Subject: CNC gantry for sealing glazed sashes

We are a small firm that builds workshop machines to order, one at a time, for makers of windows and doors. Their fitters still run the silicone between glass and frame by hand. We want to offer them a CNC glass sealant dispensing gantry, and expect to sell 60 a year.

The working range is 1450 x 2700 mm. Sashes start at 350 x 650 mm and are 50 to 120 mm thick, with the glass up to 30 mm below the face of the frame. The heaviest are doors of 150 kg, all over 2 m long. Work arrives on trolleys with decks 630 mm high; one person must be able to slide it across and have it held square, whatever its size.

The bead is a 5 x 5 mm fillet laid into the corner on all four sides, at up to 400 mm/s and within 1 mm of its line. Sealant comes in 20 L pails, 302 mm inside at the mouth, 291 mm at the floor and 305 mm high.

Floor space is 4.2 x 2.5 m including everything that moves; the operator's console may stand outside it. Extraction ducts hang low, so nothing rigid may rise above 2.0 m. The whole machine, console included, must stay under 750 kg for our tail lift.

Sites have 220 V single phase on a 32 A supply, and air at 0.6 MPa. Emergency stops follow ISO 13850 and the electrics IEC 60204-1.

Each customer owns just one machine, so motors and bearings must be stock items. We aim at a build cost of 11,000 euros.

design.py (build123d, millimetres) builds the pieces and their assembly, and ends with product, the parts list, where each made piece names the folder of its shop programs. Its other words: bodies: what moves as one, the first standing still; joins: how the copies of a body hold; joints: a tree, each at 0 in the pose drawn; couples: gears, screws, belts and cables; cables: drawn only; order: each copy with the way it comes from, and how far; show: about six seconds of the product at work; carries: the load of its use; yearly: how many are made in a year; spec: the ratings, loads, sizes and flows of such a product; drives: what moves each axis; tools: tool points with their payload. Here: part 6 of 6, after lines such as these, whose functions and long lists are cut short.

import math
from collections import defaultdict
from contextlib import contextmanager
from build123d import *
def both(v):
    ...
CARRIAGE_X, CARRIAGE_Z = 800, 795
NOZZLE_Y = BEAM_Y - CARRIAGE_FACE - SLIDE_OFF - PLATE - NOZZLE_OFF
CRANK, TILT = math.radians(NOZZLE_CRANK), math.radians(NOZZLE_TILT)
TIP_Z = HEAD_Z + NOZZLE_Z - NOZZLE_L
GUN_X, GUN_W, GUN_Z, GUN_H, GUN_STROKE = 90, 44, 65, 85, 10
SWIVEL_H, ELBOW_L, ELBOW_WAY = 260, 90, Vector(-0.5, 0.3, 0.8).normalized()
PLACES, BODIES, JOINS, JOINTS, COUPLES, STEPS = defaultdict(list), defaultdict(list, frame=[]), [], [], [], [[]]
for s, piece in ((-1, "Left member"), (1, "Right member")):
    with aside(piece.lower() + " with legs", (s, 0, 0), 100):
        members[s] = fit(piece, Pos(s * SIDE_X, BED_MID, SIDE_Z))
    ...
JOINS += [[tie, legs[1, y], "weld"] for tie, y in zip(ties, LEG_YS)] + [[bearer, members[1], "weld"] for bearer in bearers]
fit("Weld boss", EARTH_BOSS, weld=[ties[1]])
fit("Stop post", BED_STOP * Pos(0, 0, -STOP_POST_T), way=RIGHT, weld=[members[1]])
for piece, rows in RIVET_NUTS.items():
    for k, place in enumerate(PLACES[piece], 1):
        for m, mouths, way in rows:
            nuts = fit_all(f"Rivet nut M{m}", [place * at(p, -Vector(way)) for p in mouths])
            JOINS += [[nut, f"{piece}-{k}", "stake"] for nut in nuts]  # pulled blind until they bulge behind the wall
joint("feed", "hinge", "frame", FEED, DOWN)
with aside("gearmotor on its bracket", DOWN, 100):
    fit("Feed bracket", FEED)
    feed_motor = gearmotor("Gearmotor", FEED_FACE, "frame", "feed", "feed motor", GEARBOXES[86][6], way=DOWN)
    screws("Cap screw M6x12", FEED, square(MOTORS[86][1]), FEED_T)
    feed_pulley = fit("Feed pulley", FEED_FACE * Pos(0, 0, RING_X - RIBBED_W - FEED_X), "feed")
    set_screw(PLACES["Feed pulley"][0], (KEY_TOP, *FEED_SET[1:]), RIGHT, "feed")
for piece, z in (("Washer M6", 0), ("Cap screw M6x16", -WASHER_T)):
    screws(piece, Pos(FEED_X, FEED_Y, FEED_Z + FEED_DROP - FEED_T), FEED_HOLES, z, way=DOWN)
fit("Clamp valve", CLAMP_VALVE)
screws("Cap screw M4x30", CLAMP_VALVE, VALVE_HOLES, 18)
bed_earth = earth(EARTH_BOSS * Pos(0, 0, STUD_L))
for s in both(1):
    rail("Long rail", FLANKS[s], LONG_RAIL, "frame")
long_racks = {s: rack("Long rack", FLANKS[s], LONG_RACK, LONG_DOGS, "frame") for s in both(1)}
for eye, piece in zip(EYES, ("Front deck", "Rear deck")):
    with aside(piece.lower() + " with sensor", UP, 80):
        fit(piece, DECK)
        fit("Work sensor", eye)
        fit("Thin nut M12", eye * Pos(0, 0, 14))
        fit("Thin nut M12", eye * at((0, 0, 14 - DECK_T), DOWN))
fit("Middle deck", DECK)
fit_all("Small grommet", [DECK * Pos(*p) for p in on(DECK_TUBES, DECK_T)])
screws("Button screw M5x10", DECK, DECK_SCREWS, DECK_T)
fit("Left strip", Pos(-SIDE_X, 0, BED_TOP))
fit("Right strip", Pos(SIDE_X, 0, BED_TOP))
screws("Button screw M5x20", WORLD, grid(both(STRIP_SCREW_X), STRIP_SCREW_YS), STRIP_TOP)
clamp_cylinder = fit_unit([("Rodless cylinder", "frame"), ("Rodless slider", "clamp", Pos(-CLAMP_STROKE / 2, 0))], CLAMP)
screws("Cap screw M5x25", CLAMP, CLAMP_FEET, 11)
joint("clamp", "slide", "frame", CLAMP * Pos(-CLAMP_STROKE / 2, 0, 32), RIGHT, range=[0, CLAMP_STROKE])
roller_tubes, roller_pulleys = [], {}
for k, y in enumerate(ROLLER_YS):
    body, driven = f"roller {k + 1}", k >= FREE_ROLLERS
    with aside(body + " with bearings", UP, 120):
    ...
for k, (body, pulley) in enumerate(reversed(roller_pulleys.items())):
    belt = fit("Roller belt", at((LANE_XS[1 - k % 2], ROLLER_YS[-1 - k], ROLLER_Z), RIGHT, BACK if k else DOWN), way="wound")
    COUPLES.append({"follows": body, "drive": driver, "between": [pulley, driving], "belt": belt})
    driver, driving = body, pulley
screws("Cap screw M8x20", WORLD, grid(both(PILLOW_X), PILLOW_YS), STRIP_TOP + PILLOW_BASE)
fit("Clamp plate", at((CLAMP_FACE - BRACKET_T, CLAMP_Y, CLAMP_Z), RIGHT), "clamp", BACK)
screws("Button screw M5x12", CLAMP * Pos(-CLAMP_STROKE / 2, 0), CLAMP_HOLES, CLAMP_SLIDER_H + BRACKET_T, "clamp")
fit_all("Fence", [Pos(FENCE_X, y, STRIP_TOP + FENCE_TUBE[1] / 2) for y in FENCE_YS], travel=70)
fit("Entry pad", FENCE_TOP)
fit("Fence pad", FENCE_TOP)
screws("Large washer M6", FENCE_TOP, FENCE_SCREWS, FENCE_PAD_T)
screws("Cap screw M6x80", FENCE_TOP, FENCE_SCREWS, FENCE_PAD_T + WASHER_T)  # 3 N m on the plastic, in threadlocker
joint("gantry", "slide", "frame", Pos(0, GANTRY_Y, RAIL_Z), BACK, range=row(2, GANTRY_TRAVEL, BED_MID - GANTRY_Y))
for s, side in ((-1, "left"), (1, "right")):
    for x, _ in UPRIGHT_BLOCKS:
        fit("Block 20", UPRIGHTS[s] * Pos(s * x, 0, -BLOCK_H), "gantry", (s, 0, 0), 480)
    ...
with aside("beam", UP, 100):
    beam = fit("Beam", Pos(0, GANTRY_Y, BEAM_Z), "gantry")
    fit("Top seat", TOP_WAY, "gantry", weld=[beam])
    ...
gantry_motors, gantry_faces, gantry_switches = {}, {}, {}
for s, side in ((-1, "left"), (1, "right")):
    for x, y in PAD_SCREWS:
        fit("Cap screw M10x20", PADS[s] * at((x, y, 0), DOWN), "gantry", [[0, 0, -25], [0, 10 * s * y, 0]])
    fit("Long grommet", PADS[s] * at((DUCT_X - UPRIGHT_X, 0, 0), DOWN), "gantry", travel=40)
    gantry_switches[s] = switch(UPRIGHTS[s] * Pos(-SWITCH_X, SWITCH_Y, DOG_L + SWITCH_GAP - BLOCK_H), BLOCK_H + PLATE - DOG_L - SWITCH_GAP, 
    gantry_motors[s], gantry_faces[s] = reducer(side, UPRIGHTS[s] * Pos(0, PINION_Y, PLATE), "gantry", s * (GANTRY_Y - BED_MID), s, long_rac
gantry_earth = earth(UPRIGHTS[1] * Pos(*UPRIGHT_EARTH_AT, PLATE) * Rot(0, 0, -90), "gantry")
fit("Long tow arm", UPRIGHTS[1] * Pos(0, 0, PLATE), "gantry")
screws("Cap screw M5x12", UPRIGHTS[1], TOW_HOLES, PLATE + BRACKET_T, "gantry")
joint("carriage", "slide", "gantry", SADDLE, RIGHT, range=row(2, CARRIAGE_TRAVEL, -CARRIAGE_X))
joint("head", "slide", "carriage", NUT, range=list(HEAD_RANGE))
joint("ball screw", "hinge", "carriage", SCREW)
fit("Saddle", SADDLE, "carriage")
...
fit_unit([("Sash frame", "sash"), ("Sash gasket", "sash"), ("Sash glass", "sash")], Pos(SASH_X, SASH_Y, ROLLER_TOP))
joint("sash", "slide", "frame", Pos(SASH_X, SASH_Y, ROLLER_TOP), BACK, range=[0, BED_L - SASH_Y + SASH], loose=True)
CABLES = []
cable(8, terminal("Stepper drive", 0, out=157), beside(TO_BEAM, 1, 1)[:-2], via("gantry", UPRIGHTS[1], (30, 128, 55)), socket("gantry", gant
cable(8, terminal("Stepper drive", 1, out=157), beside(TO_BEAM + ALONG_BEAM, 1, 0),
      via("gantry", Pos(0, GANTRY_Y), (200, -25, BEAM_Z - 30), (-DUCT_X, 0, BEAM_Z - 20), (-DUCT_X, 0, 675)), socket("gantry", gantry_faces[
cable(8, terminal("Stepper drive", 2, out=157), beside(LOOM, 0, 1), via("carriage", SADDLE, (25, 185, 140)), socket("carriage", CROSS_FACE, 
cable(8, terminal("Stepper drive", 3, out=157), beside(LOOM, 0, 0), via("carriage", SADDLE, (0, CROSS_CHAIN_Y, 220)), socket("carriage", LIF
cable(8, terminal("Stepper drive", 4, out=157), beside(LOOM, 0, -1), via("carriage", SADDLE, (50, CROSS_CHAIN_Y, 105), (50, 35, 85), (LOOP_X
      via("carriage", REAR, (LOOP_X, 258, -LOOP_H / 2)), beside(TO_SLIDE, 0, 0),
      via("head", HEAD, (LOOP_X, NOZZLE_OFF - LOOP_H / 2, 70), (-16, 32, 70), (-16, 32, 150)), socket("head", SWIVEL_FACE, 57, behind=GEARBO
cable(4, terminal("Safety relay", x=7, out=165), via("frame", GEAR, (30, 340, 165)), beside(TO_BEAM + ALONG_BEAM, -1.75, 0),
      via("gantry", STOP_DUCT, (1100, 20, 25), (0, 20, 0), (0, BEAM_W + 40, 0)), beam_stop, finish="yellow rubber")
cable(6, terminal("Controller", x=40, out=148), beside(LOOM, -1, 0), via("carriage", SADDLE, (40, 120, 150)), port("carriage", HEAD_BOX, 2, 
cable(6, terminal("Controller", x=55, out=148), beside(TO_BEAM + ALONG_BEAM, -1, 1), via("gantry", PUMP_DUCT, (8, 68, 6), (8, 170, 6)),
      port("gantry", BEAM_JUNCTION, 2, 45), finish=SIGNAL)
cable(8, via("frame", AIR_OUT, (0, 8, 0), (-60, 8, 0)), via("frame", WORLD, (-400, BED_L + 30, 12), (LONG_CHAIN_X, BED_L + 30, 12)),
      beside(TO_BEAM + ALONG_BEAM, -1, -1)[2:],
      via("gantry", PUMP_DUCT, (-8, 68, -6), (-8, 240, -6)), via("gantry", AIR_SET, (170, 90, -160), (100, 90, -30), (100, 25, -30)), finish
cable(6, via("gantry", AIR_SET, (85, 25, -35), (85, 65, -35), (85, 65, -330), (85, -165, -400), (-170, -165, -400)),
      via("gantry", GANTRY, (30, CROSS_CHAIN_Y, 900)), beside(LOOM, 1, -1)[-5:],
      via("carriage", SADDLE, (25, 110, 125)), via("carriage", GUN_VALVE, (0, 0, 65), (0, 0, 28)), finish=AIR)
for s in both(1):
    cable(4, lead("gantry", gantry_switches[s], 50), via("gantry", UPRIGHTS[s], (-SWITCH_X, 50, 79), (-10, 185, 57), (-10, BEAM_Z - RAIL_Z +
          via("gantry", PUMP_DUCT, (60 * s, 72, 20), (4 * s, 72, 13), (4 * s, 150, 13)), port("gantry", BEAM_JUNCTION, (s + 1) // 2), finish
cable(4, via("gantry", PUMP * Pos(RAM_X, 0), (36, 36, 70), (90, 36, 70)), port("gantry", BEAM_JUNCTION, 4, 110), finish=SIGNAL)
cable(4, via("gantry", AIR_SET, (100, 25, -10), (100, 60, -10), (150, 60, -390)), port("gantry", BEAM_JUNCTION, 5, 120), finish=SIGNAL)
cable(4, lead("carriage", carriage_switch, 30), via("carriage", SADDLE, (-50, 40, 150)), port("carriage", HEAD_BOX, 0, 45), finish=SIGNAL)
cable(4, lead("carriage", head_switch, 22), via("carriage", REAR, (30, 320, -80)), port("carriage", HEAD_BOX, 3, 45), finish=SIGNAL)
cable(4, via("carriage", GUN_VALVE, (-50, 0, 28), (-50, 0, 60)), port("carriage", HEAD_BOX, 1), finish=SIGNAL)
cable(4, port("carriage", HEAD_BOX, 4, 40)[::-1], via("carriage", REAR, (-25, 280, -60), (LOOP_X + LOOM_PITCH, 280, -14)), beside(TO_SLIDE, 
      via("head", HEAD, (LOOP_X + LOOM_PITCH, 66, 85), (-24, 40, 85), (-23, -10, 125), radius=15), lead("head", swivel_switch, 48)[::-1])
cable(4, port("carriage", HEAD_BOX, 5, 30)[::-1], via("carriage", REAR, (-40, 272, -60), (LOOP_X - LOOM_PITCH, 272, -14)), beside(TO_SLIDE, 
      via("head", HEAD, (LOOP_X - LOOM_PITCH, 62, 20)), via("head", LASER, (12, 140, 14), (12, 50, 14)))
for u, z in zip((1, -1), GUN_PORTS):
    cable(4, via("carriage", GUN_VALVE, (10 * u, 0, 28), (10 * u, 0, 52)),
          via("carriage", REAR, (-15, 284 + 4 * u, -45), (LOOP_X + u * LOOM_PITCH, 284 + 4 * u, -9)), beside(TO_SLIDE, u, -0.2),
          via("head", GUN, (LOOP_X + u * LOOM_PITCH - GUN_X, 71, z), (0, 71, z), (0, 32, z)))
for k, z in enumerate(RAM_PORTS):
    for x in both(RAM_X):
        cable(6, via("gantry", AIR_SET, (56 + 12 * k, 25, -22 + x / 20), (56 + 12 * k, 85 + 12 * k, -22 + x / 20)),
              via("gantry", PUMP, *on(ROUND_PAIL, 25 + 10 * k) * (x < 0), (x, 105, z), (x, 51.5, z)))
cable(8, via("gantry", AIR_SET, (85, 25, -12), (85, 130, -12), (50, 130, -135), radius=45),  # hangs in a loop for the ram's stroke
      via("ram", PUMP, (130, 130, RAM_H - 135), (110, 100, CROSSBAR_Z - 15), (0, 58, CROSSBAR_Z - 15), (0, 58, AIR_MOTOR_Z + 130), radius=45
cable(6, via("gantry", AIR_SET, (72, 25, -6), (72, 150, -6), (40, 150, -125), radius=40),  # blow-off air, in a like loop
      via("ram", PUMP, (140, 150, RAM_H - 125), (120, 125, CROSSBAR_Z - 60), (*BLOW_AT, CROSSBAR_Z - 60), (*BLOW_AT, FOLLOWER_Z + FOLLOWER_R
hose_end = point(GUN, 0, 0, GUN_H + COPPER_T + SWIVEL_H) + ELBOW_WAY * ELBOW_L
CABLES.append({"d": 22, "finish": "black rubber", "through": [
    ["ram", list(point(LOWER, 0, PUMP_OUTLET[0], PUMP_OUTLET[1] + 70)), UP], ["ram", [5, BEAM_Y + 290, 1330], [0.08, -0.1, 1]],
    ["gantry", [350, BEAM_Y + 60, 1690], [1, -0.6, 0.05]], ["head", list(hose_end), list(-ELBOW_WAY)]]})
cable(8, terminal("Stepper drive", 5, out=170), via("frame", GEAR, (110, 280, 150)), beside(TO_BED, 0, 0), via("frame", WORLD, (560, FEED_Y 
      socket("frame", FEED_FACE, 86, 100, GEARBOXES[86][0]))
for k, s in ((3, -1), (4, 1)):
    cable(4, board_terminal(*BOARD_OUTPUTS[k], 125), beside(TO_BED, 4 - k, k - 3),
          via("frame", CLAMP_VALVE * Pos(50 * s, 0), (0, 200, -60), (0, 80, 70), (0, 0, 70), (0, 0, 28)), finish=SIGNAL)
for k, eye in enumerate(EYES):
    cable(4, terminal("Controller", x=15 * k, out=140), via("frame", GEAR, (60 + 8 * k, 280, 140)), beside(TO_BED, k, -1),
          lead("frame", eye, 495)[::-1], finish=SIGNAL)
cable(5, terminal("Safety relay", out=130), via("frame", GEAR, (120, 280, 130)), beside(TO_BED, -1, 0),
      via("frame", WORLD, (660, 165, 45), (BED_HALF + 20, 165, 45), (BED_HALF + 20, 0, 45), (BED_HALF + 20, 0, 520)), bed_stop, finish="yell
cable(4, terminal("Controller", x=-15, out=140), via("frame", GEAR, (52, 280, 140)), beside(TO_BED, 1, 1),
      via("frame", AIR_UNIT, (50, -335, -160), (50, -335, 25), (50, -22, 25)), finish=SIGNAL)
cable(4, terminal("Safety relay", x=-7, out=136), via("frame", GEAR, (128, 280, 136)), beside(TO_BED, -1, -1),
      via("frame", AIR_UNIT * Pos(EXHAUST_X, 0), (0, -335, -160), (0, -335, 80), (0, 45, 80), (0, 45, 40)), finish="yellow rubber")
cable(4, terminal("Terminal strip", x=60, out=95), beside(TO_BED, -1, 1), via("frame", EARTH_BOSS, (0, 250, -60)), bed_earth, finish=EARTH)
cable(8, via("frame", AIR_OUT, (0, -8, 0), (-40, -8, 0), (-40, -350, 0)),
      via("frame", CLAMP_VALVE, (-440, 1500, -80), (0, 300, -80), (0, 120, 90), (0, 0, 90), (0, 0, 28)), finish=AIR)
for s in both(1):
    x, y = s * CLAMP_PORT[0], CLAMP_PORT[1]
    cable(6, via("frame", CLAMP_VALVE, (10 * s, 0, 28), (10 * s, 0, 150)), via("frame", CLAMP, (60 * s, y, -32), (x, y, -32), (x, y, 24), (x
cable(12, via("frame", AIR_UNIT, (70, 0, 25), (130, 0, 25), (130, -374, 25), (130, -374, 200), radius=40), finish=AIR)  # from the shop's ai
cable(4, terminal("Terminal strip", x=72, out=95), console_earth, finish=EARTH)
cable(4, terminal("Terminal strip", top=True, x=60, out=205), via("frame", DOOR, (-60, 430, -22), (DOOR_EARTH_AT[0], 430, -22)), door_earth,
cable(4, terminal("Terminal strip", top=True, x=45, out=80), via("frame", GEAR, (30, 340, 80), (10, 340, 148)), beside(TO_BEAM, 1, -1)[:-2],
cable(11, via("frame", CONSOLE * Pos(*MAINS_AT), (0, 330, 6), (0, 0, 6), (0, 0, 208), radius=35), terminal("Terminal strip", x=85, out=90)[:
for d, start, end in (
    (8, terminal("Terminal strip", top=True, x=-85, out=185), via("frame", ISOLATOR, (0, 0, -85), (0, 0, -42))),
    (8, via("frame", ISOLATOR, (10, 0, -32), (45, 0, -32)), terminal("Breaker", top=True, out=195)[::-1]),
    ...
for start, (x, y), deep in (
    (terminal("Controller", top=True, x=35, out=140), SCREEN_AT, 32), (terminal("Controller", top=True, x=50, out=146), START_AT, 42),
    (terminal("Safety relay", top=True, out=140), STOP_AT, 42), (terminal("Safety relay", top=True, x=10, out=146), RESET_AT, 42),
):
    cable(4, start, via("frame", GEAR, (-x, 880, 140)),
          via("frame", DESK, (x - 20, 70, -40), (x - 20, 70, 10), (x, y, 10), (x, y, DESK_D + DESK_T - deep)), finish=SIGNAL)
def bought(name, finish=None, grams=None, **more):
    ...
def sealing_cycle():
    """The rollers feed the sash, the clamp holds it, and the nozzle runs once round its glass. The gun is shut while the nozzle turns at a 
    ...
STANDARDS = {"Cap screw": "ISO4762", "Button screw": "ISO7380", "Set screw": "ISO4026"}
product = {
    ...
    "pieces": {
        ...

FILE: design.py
        **{name: bought(name.replace(kind, standard), "blackened steel") for kind, standard in STANDARDS.items() for name in PLACES if name.startswith(kind)},
    },
    "bodies": dict(BODIES),
    # Cap screws are class 12.9, button screws 10.9. Every thread on what moves, the pump coupler's too, is set in medium threadlocker.
    "joins": JOINS,  # welds are MIG fillets on tube and plate, TIG stitches on sheet
    "joints": JOINTS,
    "couples": COUPLES,
    "drives": [
        # 1.8 N m at 1060 rpm and 4.5 N m at rest, through 5:1 onto an 18 radius, less a tenth
        *[{"joint": "gantry", "by": gantry_motors[s], "rated": 450, "peak": 1100, "speed": 400} for s in both(1)],
        {"joint": "carriage", "by": carriage_motor, "rated": 450, "peak": 1100, "speed": 400},
        # 0.8 N m at 960 rpm and 2 N m at rest, on a lead of 5
        {"joint": "head", "by": lift_motor, "rated": 900, "peak": 2200, "speed": 80, "brake": True},
        # Through 3:1 twice; its drive limits the current to what the belt bears
        {"joint": "swivel", "by": swivel_motor, "rated": 4, "peak": 5.4, "speed": 180},
        # At the gearbox: 3.3 N m at 400 rpm through 5:1, less a tenth. The belts slip at 2.5 N m, 100 N at the rollers; 150 kg ask 45 N
        {"joint": "feed", "by": feed_motor, "rated": 15, "peak": 21, "speed": 480},
        # 0.6 MPa at clamp and gun: at a friction of 0.42, sliding 150 kg takes 620 N and squaring it 630; the needle lifts against 66 bar and its spring with 400
        {"joint": "clamp", "by": clamp_cylinder, "rated": 680, "peak": 750, "speed": 200},
        {"joint": "needle", "by": gun_cylinder, "rated": 430, "peak": 480, "speed": 100},
        # 0.33 MPa at rams and pump: 66 bar at stall, 10 ml/s for a bead that takes 5 at full speed
        *[{"joint": "ram", "by": ram[:2], "rated": 830, "peak": 920, "speed": 30} for ram in rams],
        {"joint": "plunger", "by": air_motor, "rated": 2000, "peak": 2250, "speed": 30},
    ],
    "tools": [{"on": "Nozzle-1", "at": [CARRIAGE_X, NOZZLE_Y, TIP_Z], "payload_kg": 3}],
    # 220 V 32 A: cord 3 x 4 mm2, terminal strip, isolator, breaker; then by 4 A the control supply, and by two contactors in series and 16 A each drive supply.
    # Earth: from the strip's bar to studs of their own on cabinet, door, bed and gantry, and in each motor's cable to its case.
    # 60 V 2 x 16 A: each drive supply feeds three drives of 8 A peak. Drives 1 to 6: right and left gantry motor (6 A), carriage (6 A),
    #   lift (4 A), swivel (4 A), rollers (6 A); one 8 mm cable each, 4 x 0.75 mm2 and earth with the encoder's pairs.
    # 24 V 5 A: controller, screen, fan, sensors, safety relay, and through that relay both contactors, the exhaust valve and the output board (0.8 A, fused at 1.5 A).
    # Output board: 1 pump's dump valve (beam's signal cable), 2 gun valve (head's signal cable), 3 lift brake (lift's cable), 4 and 5 the clamp valve's coils.
    # Controller's inputs: both gantry switches and the pail's reed switch by the beam's distributor; carriage, lift and swivel switches
    #   and the laser by the head's; work sensors, pressure switch, start button and the safety relay's signal contact by leads of their own.
    # Three stop buttons (desk, loading end, beam's left end) open the safety relay. The contactors cut the drives, the brake closes and the exhaust valve
    #   vents all air: the clamp's valve centres and the plate stands free, the rams stand on their checks, the gun's spring shuts it and the pump stops.
    #   The signal contact makes the controller end its program and clear its outputs. Releasing the button starts nothing: the relay closes only on
    #   the blue reset button, through both contactors' mirror contacts, and the machine moves only on the start button, homing first (ISO 13850).
    "cables": CABLES,
    "order": STEPS[0],
    "show": sealing_cycle(),
    "carries": [{"on": roller_tubes, "newtons": 1500}],
    "spec": {
        "grams": 660000, "volts": 220, "watts": 5160,
        "flows": [{"of": "silicone sealant", "bar": 66, "in": list(hose_end - ELBOW_WAY * 3), "out": [CARRIAGE_X - 3 * math.sin(TILT), NOZZLE_Y, TIP_Z + 3 * math.cos(TILT)], "open": {"needle": GUN_STROKE}, "shut": {"needle": 0}}],
    },
}
